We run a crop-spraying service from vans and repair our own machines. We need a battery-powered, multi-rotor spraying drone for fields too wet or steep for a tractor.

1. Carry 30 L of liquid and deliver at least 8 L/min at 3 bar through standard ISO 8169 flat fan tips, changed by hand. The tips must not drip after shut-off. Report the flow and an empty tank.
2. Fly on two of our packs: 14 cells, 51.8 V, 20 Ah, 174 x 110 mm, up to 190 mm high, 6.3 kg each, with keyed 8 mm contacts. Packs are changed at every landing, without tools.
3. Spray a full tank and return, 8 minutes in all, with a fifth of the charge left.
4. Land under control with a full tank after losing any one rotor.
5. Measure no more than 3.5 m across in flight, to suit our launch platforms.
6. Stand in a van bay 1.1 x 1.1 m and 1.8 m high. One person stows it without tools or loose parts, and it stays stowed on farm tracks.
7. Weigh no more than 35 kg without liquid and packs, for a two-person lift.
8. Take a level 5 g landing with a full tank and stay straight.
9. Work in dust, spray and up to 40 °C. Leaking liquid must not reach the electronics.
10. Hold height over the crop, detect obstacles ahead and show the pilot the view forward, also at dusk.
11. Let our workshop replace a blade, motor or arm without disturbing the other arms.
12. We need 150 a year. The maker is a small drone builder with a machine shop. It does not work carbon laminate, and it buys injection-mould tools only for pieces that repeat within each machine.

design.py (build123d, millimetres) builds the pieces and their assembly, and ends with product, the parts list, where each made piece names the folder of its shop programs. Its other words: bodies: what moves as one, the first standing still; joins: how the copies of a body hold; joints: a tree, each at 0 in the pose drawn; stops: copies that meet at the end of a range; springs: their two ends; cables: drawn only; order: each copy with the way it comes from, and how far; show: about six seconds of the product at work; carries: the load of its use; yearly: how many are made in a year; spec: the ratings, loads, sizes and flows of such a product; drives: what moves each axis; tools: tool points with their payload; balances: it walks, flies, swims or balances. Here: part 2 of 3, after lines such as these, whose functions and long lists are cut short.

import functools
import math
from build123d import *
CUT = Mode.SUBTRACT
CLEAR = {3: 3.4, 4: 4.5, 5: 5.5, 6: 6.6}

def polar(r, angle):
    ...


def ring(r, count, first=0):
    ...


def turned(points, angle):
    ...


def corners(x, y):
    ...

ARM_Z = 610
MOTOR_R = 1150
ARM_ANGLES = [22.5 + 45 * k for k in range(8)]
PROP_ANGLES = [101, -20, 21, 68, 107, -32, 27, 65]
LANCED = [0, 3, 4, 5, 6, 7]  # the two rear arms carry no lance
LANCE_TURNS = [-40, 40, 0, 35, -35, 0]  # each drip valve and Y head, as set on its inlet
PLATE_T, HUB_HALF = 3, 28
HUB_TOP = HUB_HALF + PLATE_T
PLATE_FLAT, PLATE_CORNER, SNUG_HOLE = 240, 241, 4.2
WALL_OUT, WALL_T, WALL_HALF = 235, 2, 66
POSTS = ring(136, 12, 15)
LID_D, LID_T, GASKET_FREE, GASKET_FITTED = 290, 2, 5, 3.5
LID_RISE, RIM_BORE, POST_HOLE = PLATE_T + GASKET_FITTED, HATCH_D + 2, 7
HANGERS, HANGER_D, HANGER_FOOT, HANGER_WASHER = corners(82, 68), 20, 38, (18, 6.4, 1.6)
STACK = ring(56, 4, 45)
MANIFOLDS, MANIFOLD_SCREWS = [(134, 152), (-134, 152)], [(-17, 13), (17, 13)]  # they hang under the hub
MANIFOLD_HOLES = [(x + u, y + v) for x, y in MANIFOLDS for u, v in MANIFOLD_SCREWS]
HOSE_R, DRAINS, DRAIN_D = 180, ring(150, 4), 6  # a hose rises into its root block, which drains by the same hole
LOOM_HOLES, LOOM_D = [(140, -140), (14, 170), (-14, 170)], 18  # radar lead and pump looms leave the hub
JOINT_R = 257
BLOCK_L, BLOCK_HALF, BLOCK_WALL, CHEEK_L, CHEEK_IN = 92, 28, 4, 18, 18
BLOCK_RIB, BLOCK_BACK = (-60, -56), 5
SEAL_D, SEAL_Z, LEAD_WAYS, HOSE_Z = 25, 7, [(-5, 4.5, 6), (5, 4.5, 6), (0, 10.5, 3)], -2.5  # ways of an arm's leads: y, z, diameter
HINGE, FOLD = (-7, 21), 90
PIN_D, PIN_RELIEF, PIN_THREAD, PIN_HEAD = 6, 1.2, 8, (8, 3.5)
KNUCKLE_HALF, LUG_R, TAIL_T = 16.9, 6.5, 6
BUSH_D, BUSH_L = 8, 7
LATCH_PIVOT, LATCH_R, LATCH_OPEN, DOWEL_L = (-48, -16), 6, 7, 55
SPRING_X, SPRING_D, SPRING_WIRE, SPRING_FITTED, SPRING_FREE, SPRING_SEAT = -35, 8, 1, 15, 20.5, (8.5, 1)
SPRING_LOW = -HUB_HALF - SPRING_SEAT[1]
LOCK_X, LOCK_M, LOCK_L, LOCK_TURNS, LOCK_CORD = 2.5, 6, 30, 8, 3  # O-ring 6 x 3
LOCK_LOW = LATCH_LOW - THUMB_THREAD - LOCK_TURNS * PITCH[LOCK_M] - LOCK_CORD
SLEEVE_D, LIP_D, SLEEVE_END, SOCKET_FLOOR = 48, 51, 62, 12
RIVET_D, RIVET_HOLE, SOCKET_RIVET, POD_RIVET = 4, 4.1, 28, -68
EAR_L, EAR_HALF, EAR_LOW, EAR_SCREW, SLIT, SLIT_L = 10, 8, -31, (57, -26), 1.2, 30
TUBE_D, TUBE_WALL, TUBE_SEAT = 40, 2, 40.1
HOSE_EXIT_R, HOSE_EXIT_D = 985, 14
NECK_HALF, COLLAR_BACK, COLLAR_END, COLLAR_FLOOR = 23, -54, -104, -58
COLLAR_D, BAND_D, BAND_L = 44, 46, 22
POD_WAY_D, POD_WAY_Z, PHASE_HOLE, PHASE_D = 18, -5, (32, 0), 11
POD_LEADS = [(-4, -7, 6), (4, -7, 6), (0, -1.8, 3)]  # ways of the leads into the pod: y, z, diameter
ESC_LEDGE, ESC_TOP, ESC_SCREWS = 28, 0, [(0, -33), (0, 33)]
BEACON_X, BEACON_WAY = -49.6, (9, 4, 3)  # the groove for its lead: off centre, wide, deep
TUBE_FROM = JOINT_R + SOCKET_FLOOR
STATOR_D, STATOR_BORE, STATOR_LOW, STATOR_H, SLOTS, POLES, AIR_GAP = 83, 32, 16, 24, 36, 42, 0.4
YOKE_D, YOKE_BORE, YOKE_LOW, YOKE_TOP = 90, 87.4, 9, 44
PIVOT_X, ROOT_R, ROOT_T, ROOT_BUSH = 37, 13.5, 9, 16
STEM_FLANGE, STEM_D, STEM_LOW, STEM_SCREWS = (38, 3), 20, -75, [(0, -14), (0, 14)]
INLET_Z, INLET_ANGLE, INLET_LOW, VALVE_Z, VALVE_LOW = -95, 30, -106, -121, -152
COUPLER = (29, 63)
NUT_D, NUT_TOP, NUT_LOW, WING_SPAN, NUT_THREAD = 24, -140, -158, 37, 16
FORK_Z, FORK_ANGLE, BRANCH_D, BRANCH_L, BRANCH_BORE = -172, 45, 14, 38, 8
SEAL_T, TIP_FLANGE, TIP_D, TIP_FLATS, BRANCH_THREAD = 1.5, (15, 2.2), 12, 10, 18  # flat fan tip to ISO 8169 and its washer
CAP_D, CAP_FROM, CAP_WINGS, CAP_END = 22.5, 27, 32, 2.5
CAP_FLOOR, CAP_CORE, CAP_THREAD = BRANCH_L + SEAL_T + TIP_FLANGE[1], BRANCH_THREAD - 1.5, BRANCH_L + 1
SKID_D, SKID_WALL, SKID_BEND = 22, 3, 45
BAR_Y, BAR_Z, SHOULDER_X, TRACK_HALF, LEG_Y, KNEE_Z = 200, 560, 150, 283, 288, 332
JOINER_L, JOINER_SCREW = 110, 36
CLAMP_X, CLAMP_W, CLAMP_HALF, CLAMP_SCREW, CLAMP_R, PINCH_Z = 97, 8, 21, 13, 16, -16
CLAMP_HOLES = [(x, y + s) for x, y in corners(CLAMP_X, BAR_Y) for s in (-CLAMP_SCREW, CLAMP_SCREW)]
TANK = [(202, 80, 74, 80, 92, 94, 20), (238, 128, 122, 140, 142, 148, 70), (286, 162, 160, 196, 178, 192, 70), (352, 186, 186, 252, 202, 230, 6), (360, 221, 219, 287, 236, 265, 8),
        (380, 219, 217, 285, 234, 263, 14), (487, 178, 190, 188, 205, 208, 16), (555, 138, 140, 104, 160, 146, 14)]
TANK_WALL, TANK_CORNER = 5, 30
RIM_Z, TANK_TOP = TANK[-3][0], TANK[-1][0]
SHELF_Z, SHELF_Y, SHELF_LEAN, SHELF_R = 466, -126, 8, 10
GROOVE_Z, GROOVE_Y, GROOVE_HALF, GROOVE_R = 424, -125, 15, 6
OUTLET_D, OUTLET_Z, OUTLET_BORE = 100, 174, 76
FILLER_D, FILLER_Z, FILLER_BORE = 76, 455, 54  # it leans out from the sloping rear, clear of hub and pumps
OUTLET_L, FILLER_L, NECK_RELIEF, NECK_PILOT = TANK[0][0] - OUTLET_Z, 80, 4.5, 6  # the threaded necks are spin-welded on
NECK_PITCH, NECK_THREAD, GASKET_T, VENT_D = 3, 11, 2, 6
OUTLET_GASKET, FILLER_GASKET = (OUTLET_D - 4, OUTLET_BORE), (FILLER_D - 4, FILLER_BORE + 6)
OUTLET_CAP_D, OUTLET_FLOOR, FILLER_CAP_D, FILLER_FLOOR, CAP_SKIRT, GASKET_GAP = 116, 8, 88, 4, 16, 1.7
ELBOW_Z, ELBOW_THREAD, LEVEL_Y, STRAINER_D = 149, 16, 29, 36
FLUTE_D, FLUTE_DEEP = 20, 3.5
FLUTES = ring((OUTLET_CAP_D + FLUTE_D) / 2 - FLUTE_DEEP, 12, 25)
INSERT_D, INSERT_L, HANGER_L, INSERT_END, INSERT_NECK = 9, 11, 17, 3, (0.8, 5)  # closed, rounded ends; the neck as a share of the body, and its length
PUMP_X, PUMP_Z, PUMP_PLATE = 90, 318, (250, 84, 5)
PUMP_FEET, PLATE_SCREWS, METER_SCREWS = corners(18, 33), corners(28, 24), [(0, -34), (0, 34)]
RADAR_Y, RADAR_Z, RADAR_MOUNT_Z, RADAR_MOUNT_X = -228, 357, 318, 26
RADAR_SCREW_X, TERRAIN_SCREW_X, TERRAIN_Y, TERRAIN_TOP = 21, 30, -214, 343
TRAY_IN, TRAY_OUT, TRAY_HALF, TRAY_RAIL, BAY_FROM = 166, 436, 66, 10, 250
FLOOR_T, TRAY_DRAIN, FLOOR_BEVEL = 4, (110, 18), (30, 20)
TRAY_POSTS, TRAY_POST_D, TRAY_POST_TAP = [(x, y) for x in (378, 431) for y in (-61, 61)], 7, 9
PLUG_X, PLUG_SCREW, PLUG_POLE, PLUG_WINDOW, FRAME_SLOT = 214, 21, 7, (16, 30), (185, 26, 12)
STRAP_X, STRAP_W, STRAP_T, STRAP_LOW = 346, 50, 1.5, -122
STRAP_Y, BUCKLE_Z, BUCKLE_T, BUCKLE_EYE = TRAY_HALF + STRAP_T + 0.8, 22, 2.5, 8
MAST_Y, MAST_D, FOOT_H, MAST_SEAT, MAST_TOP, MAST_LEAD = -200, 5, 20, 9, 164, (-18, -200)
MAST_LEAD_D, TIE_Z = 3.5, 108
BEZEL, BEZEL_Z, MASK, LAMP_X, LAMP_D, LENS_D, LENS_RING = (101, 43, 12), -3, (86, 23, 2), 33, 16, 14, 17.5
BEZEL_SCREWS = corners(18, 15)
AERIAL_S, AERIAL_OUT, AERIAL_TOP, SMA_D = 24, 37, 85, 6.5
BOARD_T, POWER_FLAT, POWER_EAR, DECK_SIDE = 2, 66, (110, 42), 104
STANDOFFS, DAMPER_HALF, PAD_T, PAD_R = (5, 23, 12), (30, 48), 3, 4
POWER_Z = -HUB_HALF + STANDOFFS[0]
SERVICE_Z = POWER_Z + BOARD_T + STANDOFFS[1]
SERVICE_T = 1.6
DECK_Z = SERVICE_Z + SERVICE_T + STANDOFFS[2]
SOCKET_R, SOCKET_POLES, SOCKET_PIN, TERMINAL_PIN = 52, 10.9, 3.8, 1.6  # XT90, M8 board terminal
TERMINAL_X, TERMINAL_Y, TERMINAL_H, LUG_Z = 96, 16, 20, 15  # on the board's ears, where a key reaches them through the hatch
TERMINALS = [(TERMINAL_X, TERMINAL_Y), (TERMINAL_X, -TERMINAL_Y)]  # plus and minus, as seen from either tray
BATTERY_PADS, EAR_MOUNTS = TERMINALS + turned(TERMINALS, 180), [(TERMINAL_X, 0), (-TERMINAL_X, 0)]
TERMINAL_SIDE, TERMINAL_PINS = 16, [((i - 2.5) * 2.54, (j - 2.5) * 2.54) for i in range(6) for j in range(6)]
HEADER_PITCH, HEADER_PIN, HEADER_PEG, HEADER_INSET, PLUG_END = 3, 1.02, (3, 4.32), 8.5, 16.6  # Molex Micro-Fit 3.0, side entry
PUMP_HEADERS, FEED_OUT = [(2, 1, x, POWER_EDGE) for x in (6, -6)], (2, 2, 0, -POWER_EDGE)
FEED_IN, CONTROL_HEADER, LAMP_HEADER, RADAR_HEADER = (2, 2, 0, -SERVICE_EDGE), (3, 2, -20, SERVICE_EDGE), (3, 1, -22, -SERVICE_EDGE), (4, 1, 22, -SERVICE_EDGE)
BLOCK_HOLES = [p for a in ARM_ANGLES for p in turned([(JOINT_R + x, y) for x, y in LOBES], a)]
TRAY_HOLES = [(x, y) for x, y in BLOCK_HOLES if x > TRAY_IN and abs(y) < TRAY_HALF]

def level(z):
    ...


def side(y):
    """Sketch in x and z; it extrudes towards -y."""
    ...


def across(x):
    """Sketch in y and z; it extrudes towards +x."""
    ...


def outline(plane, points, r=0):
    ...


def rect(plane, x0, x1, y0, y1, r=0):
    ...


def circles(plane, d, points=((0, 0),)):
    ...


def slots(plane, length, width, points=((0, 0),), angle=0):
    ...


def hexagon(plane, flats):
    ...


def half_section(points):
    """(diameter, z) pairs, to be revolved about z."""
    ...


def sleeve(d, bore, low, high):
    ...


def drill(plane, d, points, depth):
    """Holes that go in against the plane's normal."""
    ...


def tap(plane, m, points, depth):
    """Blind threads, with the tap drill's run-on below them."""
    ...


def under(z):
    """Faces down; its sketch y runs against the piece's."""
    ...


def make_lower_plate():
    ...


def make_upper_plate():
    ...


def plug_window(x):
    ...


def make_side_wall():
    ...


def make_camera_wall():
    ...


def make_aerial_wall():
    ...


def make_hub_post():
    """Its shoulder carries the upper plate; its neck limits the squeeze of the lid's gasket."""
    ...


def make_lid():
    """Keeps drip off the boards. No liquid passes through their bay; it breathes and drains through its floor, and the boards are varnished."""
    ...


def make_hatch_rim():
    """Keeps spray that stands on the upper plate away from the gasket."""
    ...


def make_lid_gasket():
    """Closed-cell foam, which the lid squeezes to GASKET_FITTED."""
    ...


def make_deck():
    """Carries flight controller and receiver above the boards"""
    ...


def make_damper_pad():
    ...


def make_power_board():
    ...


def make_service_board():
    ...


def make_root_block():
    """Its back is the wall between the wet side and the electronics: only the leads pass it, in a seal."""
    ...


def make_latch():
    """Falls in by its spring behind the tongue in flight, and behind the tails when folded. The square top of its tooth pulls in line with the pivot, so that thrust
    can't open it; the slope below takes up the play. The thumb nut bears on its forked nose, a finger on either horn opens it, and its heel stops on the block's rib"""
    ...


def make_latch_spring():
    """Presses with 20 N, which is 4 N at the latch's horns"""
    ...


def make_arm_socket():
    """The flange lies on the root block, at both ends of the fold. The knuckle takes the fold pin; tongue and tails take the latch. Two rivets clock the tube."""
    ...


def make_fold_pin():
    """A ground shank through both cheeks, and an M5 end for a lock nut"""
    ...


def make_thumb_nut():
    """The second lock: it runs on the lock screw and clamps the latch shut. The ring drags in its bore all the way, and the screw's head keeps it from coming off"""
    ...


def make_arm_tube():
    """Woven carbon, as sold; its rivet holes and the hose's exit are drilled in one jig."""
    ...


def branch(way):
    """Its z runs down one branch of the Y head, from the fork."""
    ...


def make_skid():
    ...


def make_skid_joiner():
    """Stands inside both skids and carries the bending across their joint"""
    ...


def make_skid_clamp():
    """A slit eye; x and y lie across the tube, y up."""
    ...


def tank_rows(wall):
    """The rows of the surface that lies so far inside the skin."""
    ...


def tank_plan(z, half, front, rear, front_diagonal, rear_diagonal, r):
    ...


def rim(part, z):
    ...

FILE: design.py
@functools.cache
def tank_body(wall=0):
    rows = tank_rows(wall)
    lean = math.tan(math.radians(SHELF_LEAN))
    with BuildPart() as p:
        loft([tank_plan(*row[:6], TANK_CORNER - wall) for row in rows], ruled=True)
        for z, *_, r in rows:
            fillet(rim(p.part, z), r)
        y, z = SHELF_Y + wall, SHELF_Z - wall
        extrude(outline(across(0), [(y, z), (y + 150 * lean, z + 150), (-300, z + 150), (-300, z)], 8 + wall), 300, both=True, mode=CUT)
        fillet([e for e in p.edges(Select.NEW) if abs((e @ 0.5).X) > 1 or (e @ 0.5).Y < y - 20 or (e @ 0.5).Z > z + 20], SHELF_R - wall)
        with BuildPart(mode=CUT) as groove:
            extrude(rect(level(GROOVE_Z - wall), -GROOVE_HALF - wall, GROOVE_HALF + wall, -300, GROOVE_Y + wall, 9 + wall), 130, taper=-2)
            fillet(groove.faces().sort_by(Axis.Z)[0].edges(), 5 + wall)
        fillet(p.edges(Select.NEW), GROOVE_R - wall)
    return p.part


def facet(z, way):
    """The plane on the tank's front (-1) or rear (1) at that height; its y runs uphill and its z outward."""
    j = 2 if way < 0 else 3
    a, b = next((a, b) for a, b in zip(TANK, TANK[1:]) if a[0] <= z < b[0])
    slope = (b[j] - a[j]) / (b[0] - a[0])
    return Plane((0, way * (a[j] + slope * (z - a[0])), z), x_dir=(-way, 0, 0), z_dir=(0, way, -slope))


SHELF_BACK = Plane((0, SHELF_Y, SHELF_Z), x_dir=(1, 0, 0), z_dir=(0, *polar(1, 180 - SHELF_LEAN)))
INSERT_SEATS = [(facet(RADAR_MOUNT_Z, -1), [(-RADAR_MOUNT_X, 0), (RADAR_MOUNT_X, 0)]), (facet(PUMP_Z, 1), PLATE_SCREWS), (facet(258, -1), [(-36, 0), (36, 0)]),
                (level(SHELF_Z), [(x * s, y) for x, y in ((104, -150), (54, -178)) for s in (-1, 1)]), (SHELF_BACK, [(-102, 22), (102, 22)])]
FILLER_SEAT = facet(FILLER_Z, 1)
INSERTS = [(plane, points, INSERT_D, INSERT_L) for plane, points in INSERT_SEATS] + [(level(TANK_TOP), HANGERS, HANGER_D, HANGER_L)]


@functools.cache
def insert_body(d, length):
    """The wall closes round its neck, so that the shoulder takes the pull."""
    share, neck_l = INSERT_NECK
    with BuildPart() as p:
        revolve(half_section([(0, 0), (share * d, 0), (share * d, -neck_l), (d, -neck_l), (d, -length), (0, -length)]), Axis.Z)
        fillet(p.edges().sort_by(Axis.Z)[0], INSERT_END)
    return p.part


def make_tank():
    """Moulded round its inserts: the wall closes over each in a blind boss, and only the two mouths pass through it."""
    with BuildPart() as p:
        add(tank_body())
        add(tank_body(TANK_WALL), mode=CUT)
        for plane, points, d, length in INSERTS:
            with BuildPart(mode=Mode.PRIVATE) as boss:
                extrude(circles(level(-TANK_WALL), d + 2 * TANK_WALL), -length)
                fillet(boss.edges().sort_by(Axis.Z)[0], TANK_WALL + INSERT_END)
                extrude(circles(level(-TANK_WALL - 0.8), d + 2 * TANK_WALL), 2, taper=-45)
            places = [plane * Pos(x, y) for x, y in points]
            add([place * boss.part for place in places])
            add([place * insert_body(d, length) for place in places], mode=CUT)
        drill(under(TANK[0][0]), OUTLET_BORE + NECK_PILOT, [(0, 0)], TANK_WALL + 1)
        drill(FILLER_SEAT, FILLER_BORE + NECK_PILOT, [(0, 0)], TANK_WALL + 1)
    return p.part


def neck(d, bore, length):
    """z runs from the gasket's seat to the weld; a pilot stands in the tank's wall."""
    with BuildPart() as p:
        revolve(half_section([(bore, 0), (d - 3, 0), (d, 1.5), (d, CAP_SKIRT), (d - NECK_RELIEF, CAP_SKIRT), (d - NECK_RELIEF, length),
                              (bore + NECK_PILOT - 0.2, length), (bore + NECK_PILOT - 0.2, length + TANK_WALL), (bore, length + TANK_WALL)]), Axis.Z)
    return p.part


def make_outlet_neck():
    return neck(OUTLET_D, OUTLET_BORE, OUTLET_L)


def make_filler_neck():
    return neck(FILLER_D, FILLER_BORE, FILLER_L)


def make_tank_hanger():
    """Stands between tank and lower plate, on a wide foot"""
    high = ARM_Z - HUB_TOP - TANK_TOP
    with BuildPart() as p:
        revolve(half_section([(CLEAR[6], 0), (HANGER_FOOT, 0), (HANGER_FOOT, 2), (16, 8), (16, high), (CLEAR[6], high)]), Axis.Z)
    return p.part


def cap_bore(d):
    """The threaded skirt of a tank cap, from the gasket's seat to the mouth."""
    return [(d, 0), (d, CAP_SKIRT - 1), (d + 2, CAP_SKIRT)]


def make_outlet_cap():
    """Fluted, for a wet hand."""
    d = OUTLET_CAP_D
    with BuildPart() as p:
        revolve(half_section([(ELBOW_THREAD, -OUTLET_FLOOR), (d - 16, -OUTLET_FLOOR), (d, 0), (d, CAP_SKIRT), *cap_bore(OUTLET_D)[::-1], (ELBOW_THREAD, 0)]), Axis.Z)
        drill(Plane.XY, 10, [(0, LEVEL_Y)], OUTLET_FLOOR)
        drill(level(CAP_SKIRT), FLUTE_D, FLUTES, CAP_SKIRT + OUTLET_FLOOR)
    return p.part


def make_filler_cap():
    d = FILLER_CAP_D
    with BuildPart() as p:
        revolve(half_section([(VENT_D, -FILLER_FLOOR), (d - 4, -FILLER_FLOOR), (d, 2 - FILLER_FLOOR), (d, CAP_SKIRT), *cap_bore(FILLER_D)[::-1], (VENT_D, 0)]), Axis.Z)
    return p.part


def make_outlet_gasket():
    with BuildPart() as p:
        revolve(sleeve(*OUTLET_GASKET, 0, GASKET_T), Axis.Z)
    return p.part


def make_filler_gasket():
    with BuildPart() as p:
        revolve(sleeve(*FILLER_GASKET, 0, GASKET_T), Axis.Z)
    return p.part


PUMP_SCREWS = [(x + s * PUMP_X, y) for s in (-1, 1) for x, y in PUMP_FEET]


def make_pump_plate():
    """Carries both pumps and the flow meter behind the tank"""
    w, h, t = PUMP_PLATE
    with BuildPart() as p:
        extrude(rect(Plane.XY, -w / 2, w / 2, -h / 2, h / 2, 8), t)
        for x in (-PUMP_X, PUMP_X):
            extrude(rect(Plane.XY, x - 22, x + 22, -20, 20, 6), t, mode=CUT)
        drill(level(t), CLEAR[4], PLATE_SCREWS, t)
        drill(level(t), 4, PUMP_SCREWS + METER_SCREWS, t)
    return p.part


def make_radar_bracket():
    """Reaches from the tank's nose under its rim and up in front of it."""
    seat = facet(RADAR_MOUNT_Z, -1)
    root = seat.from_local_coords((0, 27))
    with BuildPart() as p:
        extrude(rect(seat, -36, 36, -8, 30, 4), 4)
        extrude(rect(level(TERRAIN_TOP), -38, 38, RADAR_Y, root.Y - 3), 6.5)
        extrude(rect(side(RADAR_Y + 7), -38, 38, TERRAIN_TOP, RADAR_Z + 8), 7)
        drill(seat.offset(4), CLEAR[4], INSERT_SEATS[0][1], 4)
        drill(side(RADAR_Y), 2.3, [(x, RADAR_Z) for x in (-RADAR_SCREW_X, RADAR_SCREW_X)], 7)
        drill(level(TERRAIN_TOP + 6.5), 2.3, [(x, TERRAIN_Y) for x in (-TERRAIN_SCREW_X, TERRAIN_SCREW_X)], 6.5)
    return p.part


# ---- Battery trays, mast and camera
def make_tray_floor():
    """Carries its pack as a cantilever from two root blocks. Its inner corners leave room for their hoses."""
    along, back = FLOOR_BEVEL
    half = [(TRAY_OUT, TRAY_HALF), (TRAY_IN + along, TRAY_HALF), (TRAY_IN, TRAY_HALF - back)]
    with BuildPart() as p:
        extrude(outline(Plane.XY, half + [(x, -y) for x, y in half[::-1]], 4), FLOOR_T)
        extrude(slots(Plane.XY, *TRAY_DRAIN, [(STRAP_X + 16, y) for y in (-32, 0, 32)]), FLOOR_T, mode=CUT)
        drill(level(FLOOR_T), CLEAR[4], TRAY_HOLES, FLOOR_T)
        drill(level(FLOOR_T), CLEAR[3], TRAY_POSTS, FLOOR_T)
    return p.part


def make_tray_frame():
    """Its bay takes a 14S 20 Ah pack of 174 x 110."""
    with BuildPart() as p:
        extrude(rect(Plane.XY, TRAY_IN, TRAY_OUT, -TRAY_HALF, TRAY_HALF, 4), PLATE_T)
        extrude(rect(Plane.XY, BAY_FROM, TRAY_OUT - TRAY_RAIL, TRAY_RAIL - TRAY_HALF, TRAY_HALF - TRAY_RAIL, 3), PLATE_T, mode=CUT)
        extrude(plug_window(PLUG_X), PLATE_T, mode=CUT)
        extrude(slots(Plane.XY, *FRAME_SLOT[1:], [(FRAME_SLOT[0], 0)]), PLATE_T, mode=CUT)
        drill(level(PLATE_T), CLEAR[4], TRAY_HOLES, PLATE_T)
        drill(level(PLATE_T), CLEAR[3], TRAY_POSTS + [(PLUG_X, -PLUG_SCREW), (PLUG_X, PLUG_SCREW)], PLATE_T)
    return p.part


def make_tray_post():
    with BuildPart() as p:
        extrude(circles(Plane.XY, TRAY_POST_D), HUB_TOP, both=True)
        tap(level(HUB_TOP), 3, [(0, 0)], TRAY_POST_TAP)
        tap(under(-HUB_TOP), 3, [(0, 0)], TRAY_POST_TAP)
    return p.part


FOOT_PROFILE = [(22, 0), (22, 3), (10, 6), (9, FOOT_H)]


def make_mast_foot():
    with BuildPart() as p:
        revolve(half_section([(0, 0), *FOOT_PROFILE, (0, FOOT_H)]), Axis.Z)
        drill(level(FOOT_H), MAST_D + 0.1, [(0, 0)], MAST_SEAT)
        drill(under(0), 4, [(0, 0)], FOOT_H)
    return p.part


MAST_LOW = HUB_TOP + FOOT_H - MAST_SEAT


def make_mast():
    with BuildPart() as p:
        extrude(circles(Plane.XY, MAST_D), MAST_TOP - MAST_LOW)
    return p.part


LAMPS = [(-LAMP_X, 0), (LAMP_X, 0)]


def make_camera_bezel():
    w, h, deep = BEZEL
    with BuildPart() as p:
        extrude(slots(Plane.XY, w, h - 3), deep)
        fillet(p.edges().group_by(Axis.Z)[-1], 3)
        extrude(rect(Plane.XY, -24, 24, -h / 2 - 1, h / 2 + 1, 3), deep - 4)
        extrude(slots(level(deep), MASK[0] + 0.6, MASK[1] + 0.6), -MASK[2], mode=CUT)
        extrude(circles(level(deep), LENS_RING), -MASK[2])
        drill(level(deep), LAMP_D + 0.3, LAMPS, deep - 2)
        drill(level(deep), 10, LAMPS, deep)
        drill(level(deep), LENS_D + 0.3, [(0, 0)], deep)
        extrude(rect(Plane.XY, -10, 10, -10, 10), 5, mode=CUT)
        drill(under(0), 2.3, BEZEL_SCREWS, 8.5)
    return p.part


def make_camera_mask():
    w, h, t = MASK
    with BuildPart() as p:
        extrude(slots(Plane.XY, w, h), t)
        drill(level(t), LAMP_D + 0.5, LAMPS, t)
        drill(level(t), LENS_RING + 0.5, [(0, 0)], t)
    return p.part


# ---- Standard parts
CAP_HEAD = {3: (5.5, 3, 2.5), 4: (7, 4, 3), 6: (10, 6, 5)}
LOCK_NUT = {3: (5.5, 2.4, 4), 5: (8, 4.7, 6.2)}
SOCKET_GRIP, POD_GRIP = ((d - TUBE_D) / 2 + TUBE_WALL + 0.25 for d in (SLEEVE_D, COLLAR_D))  # a rivet's bulb lies on the round bore
SOCKET_RIVET_L, POD_RIVET_L, RIVET_HEAD, RIVET_BULB, RIVET_MANDREL = 10, 8, (8, 1.3), 6, 2.4
BUTTON_HEAD = {3: (5.7, 1.65, 2), 4: (7.6, 2.2, 2.5), 5: (9.5, 2.75, 3), 6: (10.5, 3.3, 4)}


def shank(m, length):
    return [(m, 0), (m, 0.12 * m - length), (0.76 * m, -length), (0, -length)]


@functools.cache
def make_cap_screw(m, length):
    d, h, key = CAP_HEAD[m]
    with BuildPart() as p:
        revolve(half_section([(0, h), (0.9 * d, h), (d, 0.9 * h), (d, 0), *shank(m, length)]), Axis.Z)
        extrude(hexagon(level(h), key), -0.55 * h, mode=CUT)
    return p.part


@functools.cache
def make_button_screw(m, length):
    d, h, key = BUTTON_HEAD[m]
    with BuildPart() as p:
        revolve(half_section([(0, h), (0.5 * d, h), (0.9 * d, 0.4 * h), (d, 0.15 * h), (d, 0), *shank(m, length)]), Axis.Z)
        extrude(hexagon(level(h), key), -0.6 * h, mode=CUT)
    return p.part


@functools.cache
def make_tapping_screw(length):
    with BuildPart() as p:
        revolve(half_section([(0, 2.4), (3.6, 2.4), (5.5, 1.4), (5.5, 0), (2.9, 0), (2.9, 2.3 - length), (0.6, -length), (0, -length)]), Axis.Z)
        extrude(hexagon(level(2.4), 2), -1.3, mode=CUT)
    return p.part


SHOULDER_THREAD = 9.5


def make_shoulder_screw(length):
    """ISO 7379, 6 mm with M5."""
    end = length + SHOULDER_THREAD
    with BuildPart() as p:
        revolve(half_section([(0, 4.5), (9.2, 4.5), (10, 4.1), (10, 0), (PIN_D - 0.04, 0), (PIN_D - 0.04, -length), (5, -length), (5, 0.6 - end), (3.8, -end), (0, -end)]), Axis.Z)
        extrude(hexagon(level(4.5), 3), -2.5, mode=CUT)
    return p.part


def make_lock_nut(m):
    flats, high, whole = LOCK_NUT[m]
    with BuildPart() as p:
        extrude(hexagon(Plane.XY, flats), high)
        extrude(circles(level(high), 0.94 * flats), whole - high, taper=12)
        drill(level(whole), m, [(0, 0)], whole)
    return p.part


def make_rivet(grip):
    """A blind rivet to ISO 15983, as set from outside the tube. The head of its mandrel stays in the bulb."""
    d, h = RIVET_HEAD
    with BuildPart() as p:
        revolve(half_section([(0, h), (0.5 * d, h), (0.8 * d, 0.7 * h), (d, 0.2 * h), (d, 0), (RIVET_D, 0), (RIVET_D, -grip),
                              (RIVET_BULB, -grip), (RIVET_BULB, -grip - 1.5), (RIVET_D, -grip - 3), (0, -grip - 3)]), Axis.Z)
        drill(level(h), RIVET_MANDREL, [(0, 0)], grip)
    return p.part


def make_dowel():
    with BuildPart() as p:
        extrude(circles(Plane.XY, PIN_D), DOWEL_L)
        chamfer(p.edges().filter_by(GeomType.CIRCLE), 0.6)
    return p.part


def make_lead_seal():
    """Slit from each way to its rim, so that it goes round leads that have their plugs on."""
    with BuildPart() as p:
        extrude(circles(across(-BLOCK_L), SEAL_D + 4, [(0, SEAL_Z)]), -1.5)
        extrude(circles(across(-BLOCK_L), SEAL_D + 1.4, [(0, SEAL_Z)]), BLOCK_BACK)
        for y, z, d in LEAD_WAYS:
            drill(across(BLOCK_BACK - BLOCK_L), d, [(y, z)], BLOCK_BACK + 1.5)
    return p.part


def make_ring(d, bore, high):
    """Washers, spacers, seals, bearing rings and hose."""
    with BuildPart() as p:
        revolve(sleeve(d, bore, 0, high), Axis.Z)
    return p.part


def make_fold_bush():
    with BuildPart() as p:
        revolve(half_section([(PIN_D + 0.03, 1), (12, 1), (12, 0), (BUSH_D, 0), (BUSH_D, 0.4 - BUSH_L), (BUSH_D - 0.6, -BUSH_L), (PIN_D + 0.03, -BUSH_L)]), Axis.Z)
    return p.part


def make_lock_ring():
    with BuildPart() as p:
        Torus((LOCK_M + LOCK_CORD) / 2, LOCK_CORD / 2)
    return p.part


def make_clinch_nut():
    with BuildPart() as p:
        revolve(half_section([(3, 1.5), (5.6, 1.5), (5.6, 0), (SNUG_HOLE, 0), (SNUG_HOLE, -1.5), (3, -1.5)]), Axis.Z)
    return p.part


def make_vent_valve():
    """z counts from the outside of the filler cap, inward."""
    with BuildPart() as p:
        revolve(half_section([(4, -1.2), (10, -1.2), (10, 0), (VENT_D + 0.4, 0), (VENT_D + 0.4, FILLER_FLOOR + 1), (3.5, FILLER_FLOOR + 8), (2, FILLER_FLOOR + 8), (4, FILLER_FLOOR)]), Axis.Z)
    return p.part


def make_grommet(hole, bore, length=3.5):
    """Its shank is squeezed in a hole of that size."""
    with BuildPart() as p:
        revolve(half_section([(bore, 1.5), (hole + 3, 1.5), (hole + 4, 0), (hole + 0.5, 0), (hole + 0.5, 0.5 - length), (hole - 0.5, -length), (bore, -length)]), Axis.Z)
    return p.part


def make_pod_seal():
    """Closes round each lead, so that a leak in the tube stays out of the pod. The leads go through it before their plugs are on."""
    with BuildPart() as p:
        add(Pos(COLLAR_FLOOR, 0, POD_WAY_Z) * Rot(0, -90, 0) * make_grommet(POD_WAY_D, 0, 17.5))
        for y, z, d in POD_LEADS:
            drill(across(COLLAR_FLOOR + 17.5), d, [(y, z)], 19)
    return p.part


def make_insert(d, length, m):
    """Knurled, and closed at its end."""
    with BuildPart() as p:
        add(insert_body(d, length))
        drill(Plane.XY, m, [(0, 0)], length - INSERT_END)
    return p.part


# ---- Bought units
def make_stator():
    top, tip = STATOR_LOW + STATOR_H, STATOR_D / 2
    with BuildPart() as p:
        with BuildSketch(level(STATOR_LOW)):
            Circle(30.5)
            Circle(STATOR_BORE / 2, mode=CUT)
            with PolarLocations(23.5, 9):
                Circle(4.2, mode=CUT)
            with PolarLocations(0, SLOTS):
                add(rect(Plane.XY, 30, tip - 0.05, -1.4, 1.4))
        extrude(amount=STATOR_H)
        with BuildSketch(level(STATOR_LOW - 3)):
            with PolarLocations(0, SLOTS):
                add(outline(Plane.XY, [(31, -2.3), (40, -3), (40, 3), (31, 2.3)]))
        extrude(amount=top + 6 - STATOR_LOW)
    return p.part


def make_magnet_ring():
    inside, outside = STATOR_D / 2 + AIR_GAP, YOKE_BORE / 2 - 0.03
    with BuildPart() as p:
        with BuildSketch(level(STATOR_LOW)):
            Circle(outside)
            Circle(inside, mode=CUT)
            with PolarLocations(inside, POLES):
                Rectangle(2.4, 1.2, mode=CUT)
        extrude(amount=STATOR_H)
    return p.part


def make_speed_controller():
    with BuildPart() as p:
        extrude(rect(level(ESC_TOP), -18, 18, -26, 26, 3), -9)
        extrude(slots(level(ESC_TOP), 76, 28, angle=90), -2)  # its heat plate lies on the pod's ledges
        extrude(circles(side(0), 8, [(-9, ESC_TOP - 9), (9, ESC_TOP - 9)]), 11, both=True)
        drill(level(ESC_TOP), CLEAR[3], ESC_SCREWS, 2)
    return p.part


def make_beacon():
    with BuildPart() as p:
        extrude(rect(Plane.XY, -4, 4, -12, 12, 2), -11, taper=4)
        extrude(circles(Plane.XY, BEACON_WAY[1] - 0.1, [(0, BEACON_WAY[0])]), 2.5)
    return p.part


INLET = Plane((0, 0, INLET_Z), x_dir=(0, 1, 0), z_dir=(polar(1, 180 - INLET_ANGLE)[0], 0, polar(1, 180 - INLET_ANGLE)[1]))


def make_lance_inlet():
    with BuildPart() as p:
        revolve(half_section([(0, STEM_LOW), (14, STEM_LOW), (14, -88), (17, -89), (17, INLET_LOW), (0, INLET_LOW)]), Axis.Z)
        extrude(circles(INLET, 12), 18)
        drill(level(STEM_LOW), 4, [(0, 0)], 11)
        drill(under(INLET_LOW), 10, [(0, 0)], 7)
        drill(under(INLET_LOW), 5, [(0, 0)], INLET_Z - INLET_LOW + 3)
        drill(INLET.offset(18), 8, [(0, 0)], 10)
        drill(INLET.offset(18), 4.5, [(0, 0)], 18)
    return p.part


def make_drip_valve():
    chamber = Plane((0, 0, VALVE_Z), z_dir=(-1, 0, 0))
    with BuildPart() as p:
        revolve(half_section([(0, INLET_LOW + 6), (10, INLET_LOW + 6), (10, INLET_LOW), (15, INLET_LOW), (15, -134), (NUT_THREAD, -136), (NUT_THREAD, VALVE_LOW), (0, VALVE_LOW)]), Axis.Z)
        extrude(circles(chamber, 19), 14)
        extrude(circles(chamber.offset(12), 29), 12)
        extrude(circles(chamber.offset(24), 13), 12)
        drill(under(VALVE_LOW), 5, [(0, 0)], INLET_Z - VALVE_LOW)
    return p.part


def make_y_head():
    """A wing nut, M16 x 1.5, with two branches, M18 x 1.5."""
    with BuildPart() as p:
        revolve(half_section([(0, NUT_TOP), (NUT_D - 1, NUT_TOP), (NUT_D, NUT_TOP - 1), (NUT_D, NUT_LOW + 2), (BRANCH_D + 1, NUT_LOW - 1), (BRANCH_D + 1, FORK_Z - 4), (0, FORK_Z - 4)]), Axis.Z)
        extrude(rect(across(0), -WING_SPAN / 2, WING_SPAN / 2, NUT_LOW - 3, NUT_TOP - 7.5, 2), 1.5, both=True, taper=2)
        for way in (-1, 1):
            extrude(circles(branch(way).offset(1), BRANCH_D), BRANCH_L - 1)
            extrude(circles(branch(way).offset(CAP_FROM - 1), BRANCH_THREAD), BRANCH_L + 1 - CAP_FROM)
        drill(level(NUT_TOP), NUT_THREAD, [(0, 0)], NUT_TOP - VALVE_LOW + SEAL_T)
        drill(level(NUT_TOP), BRANCH_BORE + 1, [(0, 0)], NUT_TOP - FORK_Z + 2)
        for way in (-1, 1):
            drill(branch(way).offset(BRANCH_L), BRANCH_BORE, [(0, 0)], BRANCH_L)
    return p.part


def make_coupler():
    a, b = COUPLER
    with BuildPart() as p:
        revolve(half_section([(8, a), (12, a), (12, a + 3), (14, a + 3), (14, a + 12), (11, a + 14), (11, b - 14), (14, b - 12), (14, b - 3), (12, b - 3), (12, b), (8, b),
                              (8, b - 13), (5, b - 13), (5, a + 13), (8, a + 13)]), Axis.Z)
    return p.part


def make_spray_tip():
    """Its flats lie along the fan."""
    d, t = TIP_FLANGE
    with BuildPart() as p:
        revolve(half_section([(5, 0), (d, 0), (d, t), (TIP_D, t), (TIP_D, 9), (TIP_D - 3, 10), (1.2, 10), (1.2, 7), (5, 5)]), Axis.Z)
        for s in (-1, 1):
            extrude(rect(level(t), *sorted((s * TIP_FLATS / 2, s * d)), -d, d), 10, mode=CUT)
        extrude(outline(side(0), [(-1, 10.5), (0, 8), (1, 10.5)]), d, both=True, mode=CUT)
    return p.part


def make_nozzle_cap():
    """Its mouth keys the tip by the flats, so that the wings set and show the fan's direction."""
    end, mouth, flat = CAP_FLOOR + CAP_END, TIP_D + 0.4, TIP_FLATS / 2 + 0.05
    with BuildPart() as p:
        revolve(half_section([(BRANCH_THREAD, CAP_FROM), (CAP_D, CAP_FROM), (CAP_D, end - 7), (CAP_D + 2.5, end - 7), (CAP_D + 2.5, end - 4), (CAP_D - 1, end - 4), (CAP_D - 1, end - 1.5),
                              (CAP_D - 4, end), (mouth, end), (mouth, CAP_FLOOR), (CAP_CORE, CAP_FLOOR), (CAP_CORE, CAP_THREAD), (BRANCH_THREAD, CAP_THREAD)]), Axis.Z)
        for way in (-1, 1):
            extrude(rect(level(CAP_FLOOR), *sorted((way * flat, way * (flat + 2))), -flat, flat), CAP_END)
            extrude(rect(level(CAP_FROM), -1.6, 1.6, *sorted((way * (CAP_D / 2 - 1), way * CAP_WINGS / 2))), 13, taper=1.5)
            extrude(rect(level(CAP_FROM), *sorted((way * (CAP_D / 2 - 1), way * (CAP_D / 2 + 2))), -1.6, 1.6), 8, taper=1.5)
    return p.part


def make_elbow():
    """z counts from the outside of the outlet cap."""
    low = ELBOW_Z - (OUTLET_Z - GASKET_GAP - OUTLET_FLOOR)
    mouth = Plane((0, 0, low), z_dir=(-1, 0, 0))
    with BuildPart() as p:
        extrude(circles(Plane.XY, ELBOW_THREAD), OUTLET_FLOOR + 8)
        extrude(hexagon(Plane.XY, 22), -4)
        extrude(circles(Plane.XY, 19), low - 10.5)
        extrude(circles(mouth, 18), 22)
        extrude(circles(mouth.offset(22), 21), 4)
        drill(level(OUTLET_FLOOR + 8), 10, [(0, 0)], OUTLET_FLOOR + 13 - low)
        drill(mouth.offset(26), 12, [(0, 0)], 14)
        drill(mouth.offset(26), 9, [(0, 0)], 26)
    return p.part


def make_strainer():
    d = STRAINER_D
    with BuildPart() as p:
        revolve(half_section([(ELBOW_THREAD, 0), (d, 0), (d, 24), (0, 24), (0, 23), (d - 2, 23), (d - 2, 2), (20, 2), (20, 7), (ELBOW_THREAD, 7)]), Axis.Z)
        for angle in (0, 60, 120):
            extrude(rect(side(0).rotated((0, 0, angle)), -5, 5, 4, 20), d, both=True, mode=CUT)
        revolve(sleeve(20, ELBOW_THREAD, 2, 7), Axis.Z)
    return p.part


def make_filler_screen():
    d = FILLER_BORE - 1
    with BuildPart() as p:
        revolve(half_section([(d + 6, 0), (d + 6, 1), (d - 2, 1), (d - 8, -29), (0, -29), (0, -30), (d - 6, -30), (d, 0)]), Axis.Z)
        drill(level(-29), 9, ring(14, 6) + [(0, 0)], 1)
    return p.part


def make_level_probe():
    with BuildPart() as p:
        extrude(hexagon(Plane.XY, 13), -6)
        extrude(circles(Plane.XY, 10), OUTLET_FLOOR + 2)
        extrude(circles(Plane.XY, 8), 45)
    return p.part


PUMP_AXIS, PUMP_IN, PUMP_OUT, PORT_TOP = 30, (38, -13), (38, 13), 68


def make_pump_case():
    """Its check valves pass liquid from PUMP_IN to PUMP_OUT only, whichever way the motor turns"""
    with BuildPart() as p:
        extrude(rect(Plane.XY, -25, 25, -39, 39, 4), 5)
        extrude(circles(across(-52), 46, [(0, PUMP_AXIS)]), 44)
        extrude(circles(across(-10), 54, [(0, PUMP_AXIS)]), 34)
        extrude(rect(across(24), -26, 26, PUMP_AXIS - 26, PUMP_AXIS + 26, 8), 28)
        extrude(circles(level(PUMP_AXIS), 19, [PUMP_IN, PUMP_OUT]), PORT_TOP - PUMP_AXIS)
        drill(level(PORT_TOP), 12, [PUMP_IN, PUMP_OUT], 14)
        drill(level(5), CLEAR[4], PUMP_FEET, 5)
        extrude(circles(across(-46), 29, [(0, PUMP_AXIS)]), 66, mode=CUT)
        extrude(circles(across(-52), 6.05, [(0, PUMP_AXIS)]), 78, mode=CUT)
    return p.part


def make_pump_rotor():
    with BuildPart() as p:
        extrude(circles(across(-51), 6, [(0, PUMP_AXIS)]), 76.9)
        extrude(circles(across(-45.8), 28, [(0, PUMP_AXIS)]), 32)
        extrude(circles(across(2), 20, [(0, PUMP_AXIS + 2)]), 12)
    return p.part


METER_IN, METER_OUT, METER_TOP, METER_FOOT = (0, -15), (11, 13), 42, 4


def make_flow_meter():
    ports = [METER_IN, METER_OUT, (-METER_OUT[0], METER_OUT[1])]
    with BuildPart() as p:
        extrude(slots(Plane.XY, 80, 14, angle=90), METER_FOOT)
        extrude(rect(Plane.XY, -22, 22, -27, 27, 8), METER_TOP - 12)
        extrude(circles(Plane.XY, 19, ports), METER_TOP)
        drill(level(METER_TOP), 12, ports, 14)
        drill(level(METER_FOOT), CLEAR[4], METER_SCREWS, METER_FOOT)
    return p.part


MANIFOLD, MANIFOLD_IN, MANIFOLD_PITCH, MANIFOLD_OUT_Z, PORT_DEEP = (24, 20, 24), 9, 15, -15, 15


def make_manifold():
    """z counts from the lower plate's underside. The inlet faces down, the three outlets forward."""
    half, front, high = MANIFOLD
    outlets = [(n * MANIFOLD_PITCH, MANIFOLD_OUT_Z) for n in (-1, 0, 1)]
    with BuildPart() as p:
        extrude(outline(Plane.XY, corners(half, front), 3), -high)
        drill(side(-front), 8, outlets, PORT_DEEP)
        drill(under(-high), 12, [(0, -MANIFOLD_IN)], PORT_DEEP)
        drill(Plane.XY, 4, MANIFOLD_SCREWS, 11)
    return p.part


def make_obstacle_radar():
    """x across, y up, z forward."""
    screws = [(-RADAR_SCREW_X, 0), (RADAR_SCREW_X, 0)]
    with BuildPart() as p:
        extrude(rect(Plane.XY, -63, 63, -9, 9, 2), 15)
        extrude(rect(Plane.XY, -38, 38, -11, 3, 2), 18)
        extrude(circles(level(15), 11, [(-36, 1), (36, 1)]), 4)
        drill(level(18), 6.2, screws, 8)
        drill(level(18), 3.2, screws, 18)
    return p.part


def make_terrain_radar():
    screws = [(-TERRAIN_SCREW_X, 0), (TERRAIN_SCREW_X, 0)]
    with BuildPart() as p:
        extrude(rect(Plane.XY, -41, 41, -20, 20, 5), 19)
        fillet(p.edges().group_by(Axis.Z)[-1], 3)
        drill(level(19), 6.2, screws, 9)
        drill(level(19), 3.2, screws, 19)
    return p.part

def make_camera():
    with BuildPart() as p:
        extrude(rect(level(5), -9.7, 9.7, -9.7, 9.7, 1), -19)
        extrude(circles(level(5), LENS_D), BEZEL[2] - 3)
        drill(level(BEZEL[2] + 2), LENS_D - 4, [(0, 0)], 1)
    return p.part


def make_lamp():
    with BuildPart() as p:
        revolve(half_section([(0, 2), (LAMP_D, 2), (LAMP_D, BEZEL[2]), (LAMP_D - 4, BEZEL[2] + 1), (0, BEZEL[2] + 1)]), Axis.Z)
    return p.part


def make_satellite_antenna():
    with BuildPart() as p:
        extrude(circles(Plane.XY, 69), 15)
        fillet(p.edges().filter_by(GeomType.CIRCLE), 6)
        extrude(circles(Plane.XY, 12), -8, taper=10)
        drill(under(-8), MAST_D + 0.1, [(0, 0)], 8)
    return p.part


def make_aerial():
    """z leaves the wall, y is up."""
    with BuildPart() as p:
        extrude(circles(Plane.XY, 10), 12)
        extrude(circles(Plane.XY, 7), AERIAL_OUT)
        extrude(circles(side(-6).reverse(), 9, [(0, -AERIAL_OUT)]), AERIAL_TOP + 6, taper=1)
        drill(under(0), 6.35, [(0, 0)], 8)
    return p.part


def make_aerial_socket():
    with BuildPart() as p:
        extrude(hexagon(Plane.XY, 8), -6)
        extrude(circles(Plane.XY, 6.35), WALL_T + 6)
    return p.part


def make_battery_socket():
    """Plus is at +y. The shroud's bevelled end, at minus, keys the plug."""
    w, h = PLUG_WINDOW
    with BuildPart() as p:
        extrude(rect(Plane.XY, -12, 12, -27, 27, 4), 3)
        extrude(outline(Plane.XY, [(9, 15), (-9, 15), (-9, -9), (-3, -15), (3, -15), (9, -9)], 1.5), 22)
        extrude(rect(Plane.XY, 0.4 - w / 2, w / 2 - 0.4, 0.4 - h / 2, h / 2 - 0.4, 3), -2 * PLATE_T)
        drill(level(22), 8, [(0, -PLUG_POLE), (0, PLUG_POLE)], 12)
        drill(level(3), CLEAR[3], [(0, -PLUG_SCREW), (0, PLUG_SCREW)], 3)
    return p.part


def make_arm_plug():
    """An XT90 pair, mated; keyed by its two bevelled corners."""
    with BuildPart() as p:
        extrude(outline(across(-6), [(-10.5, 0), (8, 0), (10.5, 2.5), (10.5, 7.5), (8, 10), (-10.5, 10)]), 34)
    return p.part


def header_height(rows):
    return rows * HEADER_PITCH + 1.4


def make_header(poles, rows):
    """Mated with its plug, whose latch and lead lie beyond the board's edge, towards +y."""
    half, high = (poles - 1) * HEADER_PITCH / 2 + 3.3, header_height(rows)
    with BuildPart() as p:
        extrude(rect(Plane.XY, -half, half, 2 - rows * HEADER_PITCH, 8.9), high)
        extrude(rect(level(0.2), 1.4 - half, half - 1.4, 8.9, PLUG_END), high)
        extrude(rect(level(high), -1.7, 1.7, 5, PLUG_END), 3.4)
    return p.part


def make_terminal_cap():
    """Stretched over its terminal; the lead leaves towards +x."""
    with BuildPart() as p:
        add(make_box(TERMINAL_SIDE + 3, TERMINAL_SIDE + 3, TERMINAL_H + 1.5))
        add(make_box(TERMINAL_SIDE - 0.4, TERMINAL_SIDE - 0.4, TERMINAL_H), mode=CUT)
        drill(across(TERMINAL_SIDE), 9, [(0, LUG_Z)], TERMINAL_SIDE)
    return p.part


def make_box(x, y, z):
    """Terminals and cased modules."""
    with BuildPart() as p:
        extrude(rect(Plane.XY, -x / 2, x / 2, -y / 2, y / 2, min(x, y) / 10), z)
    return p.part


def make_flight_controller():
    with BuildPart() as p:
        extrude(rect(Plane.XY, -28, 28, -30, 30, 4), 14)
        for x in (-28, 28):
            for y in (-20, -7, 7, 20):
                extrude(rect(level(4), x - 2, x + 2, y - 5, y + 5), 6, mode=CUT)
    return p.part


def make_strap():
    """It closes over a pack up to 210 high."""
    gap = STRAP_T + 0.1
    y, out, top = STRAP_Y - STRAP_T / 2, STRAP_Y + BUCKLE_T + STRAP_T / 2, HUB_TOP + PLATE_T + STRAP_T / 2
    low, high = (BUCKLE_Z + s * (BUCKLE_EYE - STRAP_T) for s in (-1, 1))
    with BuildPart() as p:
        with BuildSketch(across(0)):
            with BuildLine():
                FilletPolyline((out, 0), (out, low), (y, low), (y, -40), (52, STRAP_LOW), (-52, STRAP_LOW), (-y, -40), (-y, top), (y, top), (y, high), (out, high),
                               (out, top + gap), (-y - gap, top + 7), (-y - gap, 0), radius=1.2)
            trace(line_width=STRAP_T)
        extrude(amount=STRAP_W / 2, both=True)
    return p.part


def make_buckle():
    with BuildPart() as p:
        extrude(outline(side(0), corners(STRAP_W / 2 + 3.5, BUCKLE_EYE + 3), 3), -BUCKLE_T)
        extrude(outline(side(0), corners(STRAP_W / 2 + 0.5, BUCKLE_EYE), 0.5), -BUCKLE_T, mode=CUT)
    return p.part


def make_cable_tie():
    """Round the mast and the antenna's lead."""
    middle = [(-MAST_LEAD_D / 2, 0)]
    with BuildPart() as p:
        extrude(slots(Plane.XY, MAST_D + MAST_LEAD_D + 2, MAST_D + 2, middle), 1.25, both=True)
        extrude(rect(Plane.XY, -10.5, -6, -2, 2), 2.2, both=True)
        extrude(slots(Plane.XY, MAST_D + MAST_LEAD_D, MAST_D, middle), 3, both=True, mode=CUT)
    return p.part


# ---- Places
DOWN, FROM_SIDE = Rot(180, 0, 0), Rot(90, 0, 0)  # a screw's head below, or towards -y
HUB = Pos(0, 0, ARM_Z)
ARM = [HUB * Rot(0, 0, a) for a in ARM_ANGLES]
ROOT = [a * Pos(JOINT_R, 0, 0) for a in ARM]
MOTOR = [a * Pos(MOTOR_R, 0, 0) for a in ARM]
ROTOR = [m * Rot(0, 0, p - a) for m, p, a in zip(MOTOR, PROP_ANGLES, ARM_ANGLES)]
PIVOT = [r * Rot(0, 0, a) * Pos(PIVOT_X, 0, 0) for r in ROTOR for a in (0, 180)]
LANCE = [MOTOR[k] for k in LANCED]
HEAD = [m * Rot(0, 0, turn) for m, turn in zip(LANCE, LANCE_TURNS)]
NOZZLE = [m * Location(branch(way)) for m in HEAD for way in (-1, 1)]
WALL = {a: HUB * Rot(0, 0, a) * Location(across(WALL_OUT - WALL_T)) for a in range(0, 360, 45)}
NOSE, AERIAL_WALL = 270, 315
PLAIN_WALLS = [a for a in WALL if a not in (NOSE, AERIAL_WALL)]
FACE = WALL[NOSE] * Pos(0, BEZEL_Z, WALL_T)
AERIAL = [WALL[AERIAL_WALL] * Pos(s, 0, 0) for s in (-AERIAL_S, AERIAL_S)]
SIDES = [Rot(0, 0, 0), Rot(0, 0, 180)]
TRAY = [HUB * s for s in SIDES]
CLAMP = [s * Pos(CLAMP_X, y, BAR_Z) * Location(across(0)) for s in SIDES for y in (-BAR_Y, BAR_Y)]
JOINER = [Location(Plane((0, y, BAR_Z), x_dir=(0, -y, 0), z_dir=(1, 0, 0))) for y in (-BAR_Y, BAR_Y)]
OUTLET = Pos(0, 0, OUTLET_Z - GASKET_GAP)
MOUTH = Location(FILLER_SEAT) * Pos(0, 0, FILLER_L)
FILLER = MOUTH * Pos(0, 0, GASKET_GAP) * DOWN
PLATE = Location(facet(PUMP_Z, 1))
METER = PLATE * Pos(0, 0, PUMP_PLATE[2])
PUMP = [METER * s * Pos(PUMP_X, 0, 0) for s in SIDES]
BRACKET = Location(facet(RADAR_MOUNT_Z, -1)) * Pos(0, 0, 4)
RADAR, TERRAIN = Pos(0, RADAR_Y, RADAR_Z) * FROM_SIDE, Pos(0, TERRAIN_Y, TERRAIN_TOP) * DOWN
POWER_TOP, SERVICE_TOP, MODULE_Z = POWER_Z + BOARD_T, SERVICE_Z + SERVICE_T, DECK_Z + LID_T + PAD_T
BOTH_TRAY_HOLES = TRAY_HOLES + turned(TRAY_HOLES, 180)
PLAIN_HOLES = [h for h in BLOCK_HOLES if all(math.dist(h, t) > 1 for t in BOTH_TRAY_HOLES)]


def spread(shape, frames, points=((0, 0),), z=0, turn=Location()):
    return [frame * Pos(x, y, z) * turn * shape for frame in frames for x, y in points]


def upright(points, y):
    """Places with z towards -y, on the face at y."""
    return [root * Pos(x, y, z) * FROM_SIDE for root in ROOT for x, z in points]


def header_place(header, z):
    x, y = header[2:]
    return HUB * Pos(x, y, z) * SIDES[y < 0]


if __name__ == "__main__":
    bush = make_fold_bush()
    assembly = Compound(children=[
        HUB * Pos(0, 0, -HUB_TOP) * make_lower_plate(),  # Lower plate-1
        HUB * Pos(0, 0, HUB_HALF) * make_upper_plate(),  # Upper plate-1
        *spread(make_side_wall(), [WALL[a] for a in PLAIN_WALLS]),  # Side wall
        WALL[NOSE] * make_camera_wall(),  # Camera wall-1
        WALL[AERIAL_WALL] * make_aerial_wall(),  # Aerial wall-1
        *spread(make_root_block(), ROOT),  # Root block
        *spread(make_button_screw(4, 12), [HUB], PLAIN_HOLES, -HUB_TOP, DOWN),  # Block screw
        *spread(make_button_screw(4, 12), [HUB], PLAIN_HOLES, HUB_TOP),  # Block screw
        *spread(make_hub_post(), [HUB], POSTS),  # Hub post
        *spread(make_button_screw(4, 10), [HUB], POSTS, -HUB_TOP, DOWN),  # Post screw
        HUB * Pos(0, 0, HUB_TOP) * make_hatch_rim(),  # Hatch rim-1
        HUB * Pos(0, 0, HUB_TOP + PLATE_T - (GASKET_FREE - GASKET_FITTED) / 2) * make_lid_gasket(),  # Lid gasket-1
        HUB * Pos(0, 0, HUB_TOP + LID_RISE) * make_lid(),  # Lid-1
        *spread(make_cap_screw(3, 8), [HUB], POSTS, HUB_TOP + LID_RISE + LID_T),  # Lid screw
        *spread(make_tray_floor(), TRAY, z=-HUB_TOP - FLOOR_T),  # Tray floor
        *spread(make_tray_frame(), TRAY, z=HUB_TOP),  # Tray frame
        *spread(make_button_screw(4, 14), TRAY, TRAY_HOLES, -HUB_TOP - FLOOR_T, DOWN),  # Tray screw
        *spread(make_button_screw(4, 14), TRAY, TRAY_HOLES, HUB_TOP + PLATE_T),  # Tray screw
        *spread(make_tray_post(), TRAY, TRAY_POSTS),  # Tray post
        *spread(make_button_screw(3, 10), TRAY, TRAY_POSTS, -HUB_TOP - FLOOR_T, DOWN),  # Rail screw
        *spread(make_button_screw(3, 10), TRAY, TRAY_POSTS, HUB_TOP + PLATE_T),  # Rail screw
        *spread(make_strap(), TRAY, [(STRAP_X, 0)]),  # Strap
        *spread(make_buckle(), TRAY, [(STRAP_X, STRAP_Y)], BUCKLE_Z),  # Buckle
        *spread(make_battery_socket(), TRAY, [(PLUG_X, 0)], HUB_TOP + PLATE_T),  # Battery socket
        *spread(make_cap_screw(3, 14), [HUB], corners(PLUG_X, PLUG_SCREW), HUB_TOP + PLATE_T + 3),  # Socket screw
        *spread(make_lock_nut(3), [HUB], corners(PLUG_X, PLUG_SCREW), HUB_HALF, DOWN),  # Socket nut
        HUB * Pos(0, MAST_Y, HUB_TOP) * make_mast_foot(),  # Mast foot-1
        HUB * Pos(0, MAST_Y, HUB_HALF) * DOWN * make_button_screw(4, 10),  # Foot screw-1
        HUB * Pos(*MAST_LEAD, HUB_TOP) * make_grommet(POST_HOLE, 4),  # Mast grommet-1
        HUB * Pos(0, MAST_Y, MAST_LOW) * make_mast(),  # Mast-1
        HUB * Pos(0, MAST_Y, MAST_TOP) * make_satellite_antenna(),  # Satellite antenna-1
        HUB * Pos(0, MAST_Y, TIE_Z) * make_cable_tie(),  # Cable tie-1
        FACE * make_camera_bezel(),  # Camera bezel-1
        FACE * Pos(0, 0, BEZEL[2] - MASK[2]) * make_camera_mask(),  # Camera mask-1
        FACE * make_camera(),  # Camera-1
        *spread(make_lamp(), [FACE], LAMPS),  # Lamp
        *spread(make_tapping_screw(9.5), [FACE], BEZEL_SCREWS, -WALL_T, DOWN),  # Bezel screw
        *spread(make_aerial_socket(), AERIAL),  # Aerial socket
        *spread(make_aerial(), AERIAL, z=WALL_T),  # Aerial
        HUB * Pos(0, 0, POWER_Z) * make_power_board(),  # Power board-1
        *spread(make_arm_plug(), ARM, [(SOCKET_R, 0)], POWER_Z + BOARD_T),  # Arm plug
        *spread(make_box(TERMINAL_SIDE, TERMINAL_SIDE, TERMINAL_H), TRAY, TERMINALS, POWER_TOP),  # Battery terminal
        *spread(make_terminal_cap(), TRAY, TERMINALS, POWER_TOP),  # Terminal cap
        *spread(make_cap_screw(3, 12), [HUB], EAR_MOUNTS, POWER_TOP),  # Board screw
        *spread(make_header(*PUMP_HEADERS[0][:2]), [header_place(h, POWER_TOP) for h in PUMP_HEADERS]),  # Pump header
        HUB * Pos(0, 0, SERVICE_Z) * make_service_board(),  # Service board-1
        *spread(make_header(*FEED_IN[:2]), [header_place(FEED_OUT, POWER_TOP), header_place(FEED_IN, SERVICE_TOP)]),  # Feed header
        header_place(CONTROL_HEADER, SERVICE_TOP) * make_header(*CONTROL_HEADER[:2]),  # Control header-1
        header_place(LAMP_HEADER, SERVICE_TOP) * make_header(*LAMP_HEADER[:2]),  # Lamp header-1
        header_place(RADAR_HEADER, SERVICE_TOP) * make_header(*RADAR_HEADER[:2]),  # Radar header-1
        HUB * Pos(0, 0, DECK_Z) * make_deck(),  # Deck-1
        *spread(make_ring(6, 3.2, STANDOFFS[0]), [HUB], STACK + EAR_MOUNTS, -HUB_HALF),  # Short spacer
        *spread(make_ring(6, 3.2, STANDOFFS[1]), [HUB], STACK, POWER_Z + BOARD_T),  # Long spacer
        *spread(make_ring(6, 3.2, STANDOFFS[2]), [HUB], STACK, SERVICE_Z + SERVICE_T),  # Deck spacer
        *spread(make_cap_screw(3, 50), [HUB], STACK, DECK_Z + LID_T),  # Stack screw
        *spread(make_clinch_nut(), [HUB], STACK + EAR_MOUNTS, -HUB_TOP, DOWN),  # Stack nut
        HUB * Pos(0, 0, DECK_Z + LID_T) * make_damper_pad(),  # Damper pad-1
        HUB * Pos(0, 16, MODULE_Z) * make_flight_controller(),  # Flight controller-1
        HUB * Pos(0, -33, MODULE_Z) * make_box(46, 26, 12),  # Receiver-1
        *spread(make_manifold(), [HUB], MANIFOLDS, -HUB_TOP),  # Manifold
        *spread(make_button_screw(4, 12), [HUB], MANIFOLD_HOLES, -HUB_HALF),  # Manifold screw
        *spread(make_grommet(LOOM_D, 15), [HUB], LOOM_HOLES, -HUB_HALF),  # Hub grommet
        *spread(make_skid(), SIDES),  # Skid
        *spread(make_skid_joiner(), JOINER),  # Skid joiner
        *[j * Location(across(SKID_D / 2)) * Pos(0, s * JOINER_SCREW) * make_button_screw(4, 10) for j in JOINER for s in (-1, 1)],  # Joiner screw
        *spread(make_skid_clamp(), CLAMP),  # Skid clamp
        *spread(make_cap_screw(4, 16), CLAMP, [(8, PINCH_Z)], turn=Rot(0, 90, 0)),  # Pinch screw
        *spread(make_button_screw(4, 10), [HUB], CLAMP_HOLES, -HUB_HALF),  # Gear screw
        Pos(0, 0, 0) * make_tank(),  # Tank-1
        *spread(make_insert(HANGER_D, HANGER_L, 6), [Location()], HANGERS, TANK_TOP),  # Hanger insert
        *spread(make_tank_hanger(), [Location()], HANGERS, TANK_TOP),  # Tank hanger
        *spread(make_ring(*HANGER_WASHER), [HUB], HANGERS, -HUB_HALF),  # Hanger washer
        *spread(make_cap_screw(6, 40), [HUB], HANGERS, HANGER_WASHER[2] - HUB_HALF),  # Hanger screw
        *spread(make_insert(INSERT_D, INSERT_L, 4), [Location(plane) * Pos(x, y) for plane, points in INSERT_SEATS for x, y in points]),  # Tank insert
        Pos(0, 0, OUTLET_Z) * make_outlet_neck(),  # Outlet neck-1
        MOUTH * DOWN * make_filler_neck(),  # Filler neck-1
        OUTLET * make_outlet_cap(),  # Outlet cap-1
        OUTLET * make_outlet_gasket(),  # Outlet gasket-1
        OUTLET * Pos(0, 0, -OUTLET_FLOOR) * make_elbow(),  # Elbow-1
        OUTLET * make_strainer(),  # Strainer-1
        OUTLET * Pos(0, LEVEL_Y, -OUTLET_FLOOR) * make_level_probe(),  # Level probe-1
        FILLER * make_filler_cap(),  # Filler cap-1
        FILLER * Pos(0, 0, -FILLER_FLOOR) * make_vent_valve(),  # Vent valve-1
        FILLER * make_filler_gasket(),  # Filler gasket-1
        MOUTH * make_filler_screen(),  # Filler screen-1
        PLATE * make_pump_plate(),  # Pump plate-1
        *spread(make_button_screw(4, 12), [METER], PLATE_SCREWS),  # Plate screw
        *spread(make_pump_case(), PUMP),  # Pump case
        *spread(make_pump_rotor(), PUMP),  # Pump rotor
        *spread(make_cap_screw(4, 10), PUMP, PUMP_FEET, 5),  # Pump screw
        METER * make_flow_meter(),  # Flow meter-1
        *spread(make_button_screw(4, 8), [METER], METER_SCREWS, METER_FOOT),  # Meter screw
        Pos(0, 0, 0) * make_radar_bracket(),  # Radar bracket-1
        *spread(make_button_screw(4, 10), [BRACKET], INSERT_SEATS[0][1]),  # Bracket screw
        RADAR * make_obstacle_radar(),  # Obstacle radar-1
        TERRAIN * make_terrain_radar(),  # Terrain radar-1
        *spread(make_tapping_screw(16), [RADAR], [(-RADAR_SCREW_X, 0), (RADAR_SCREW_X, 0)], 10),  # Radar screw
        *spread(make_tapping_screw(16), [TERRAIN], [(-TERRAIN_SCREW_X, 0), (TERRAIN_SCREW_X, 0)], 10),  # Radar screw
        *spread(make_arm_socket(), ROOT),  # Arm socket
        *[root * Pos(HINGE[0], way * KNUCKLE_HALF, HINGE[1]) * Rot(-90 * way, 0, 0) * bush for root in ROOT for way in (-1, 1)],  # Fold bush
        *spread(make_fold_pin(), upright([HINGE], -BLOCK_HALF)),  # Fold pin
        *spread(make_lock_nut(5), upright([HINGE], BLOCK_HALF), turn=DOWN),  # Fold nut
        *spread(make_latch(), ROOT),  # Latch
        *spread(make_dowel(), upright([LATCH_PIVOT], DOWEL_L / 2)),  # Latch dowel
        *spread(make_latch_spring(), ROOT, [(SPRING_X, 0)], SPRING_LOW),  # Latch spring
        *spread(make_button_screw(LOCK_M, LOCK_L), ROOT, [(LOCK_X, 0)], LOCK_LOW, DOWN),  # Lock screw
        *spread(make_lock_ring(), ROOT, [(LOCK_X, 0)], LOCK_LOW + LOCK_CORD / 2),  # Lock ring
        *spread(make_thumb_nut(), ROOT, [(LOCK_X, 0)]),  # Thumb nut
        *spread(make_lead_seal(), ROOT),  # Lead seal
        *spread(make_cap_screw(4, 16), upright([EAR_SCREW], -EAR_HALF)),  # Ear screw
        *spread(make_rivet(SOCKET_GRIP), [r * Pos(SOCKET_RIVET, 0) * s * FROM_SIDE for r in ROOT for s in SIDES], z=SLEEVE_D / 2),  # Socket rivet
        *spread(make_rivet(POD_GRIP), [m * Pos(POD_RIVET, 0) * s * FROM_SIDE for m in MOTOR for s in SIDES], z=COLLAR_D / 2),  # Pod rivet
        *spread(make_arm_tube(), ARM, [(TUBE_FROM, 0)]),  # Arm tube
        *spread(make_grommet(HOSE_EXIT_D, 12), [ARM[k] for k in LANCED], [(HOSE_EXIT_R, 0)], -TUBE_D / 2, DOWN),  # Grommet
        *spread(make_grommet(HOSE_EXIT_D, 12), [ARM[k] for k in LANCED], [(HOSE_R, 0)], -HUB_TOP, DOWN),  # Grommet
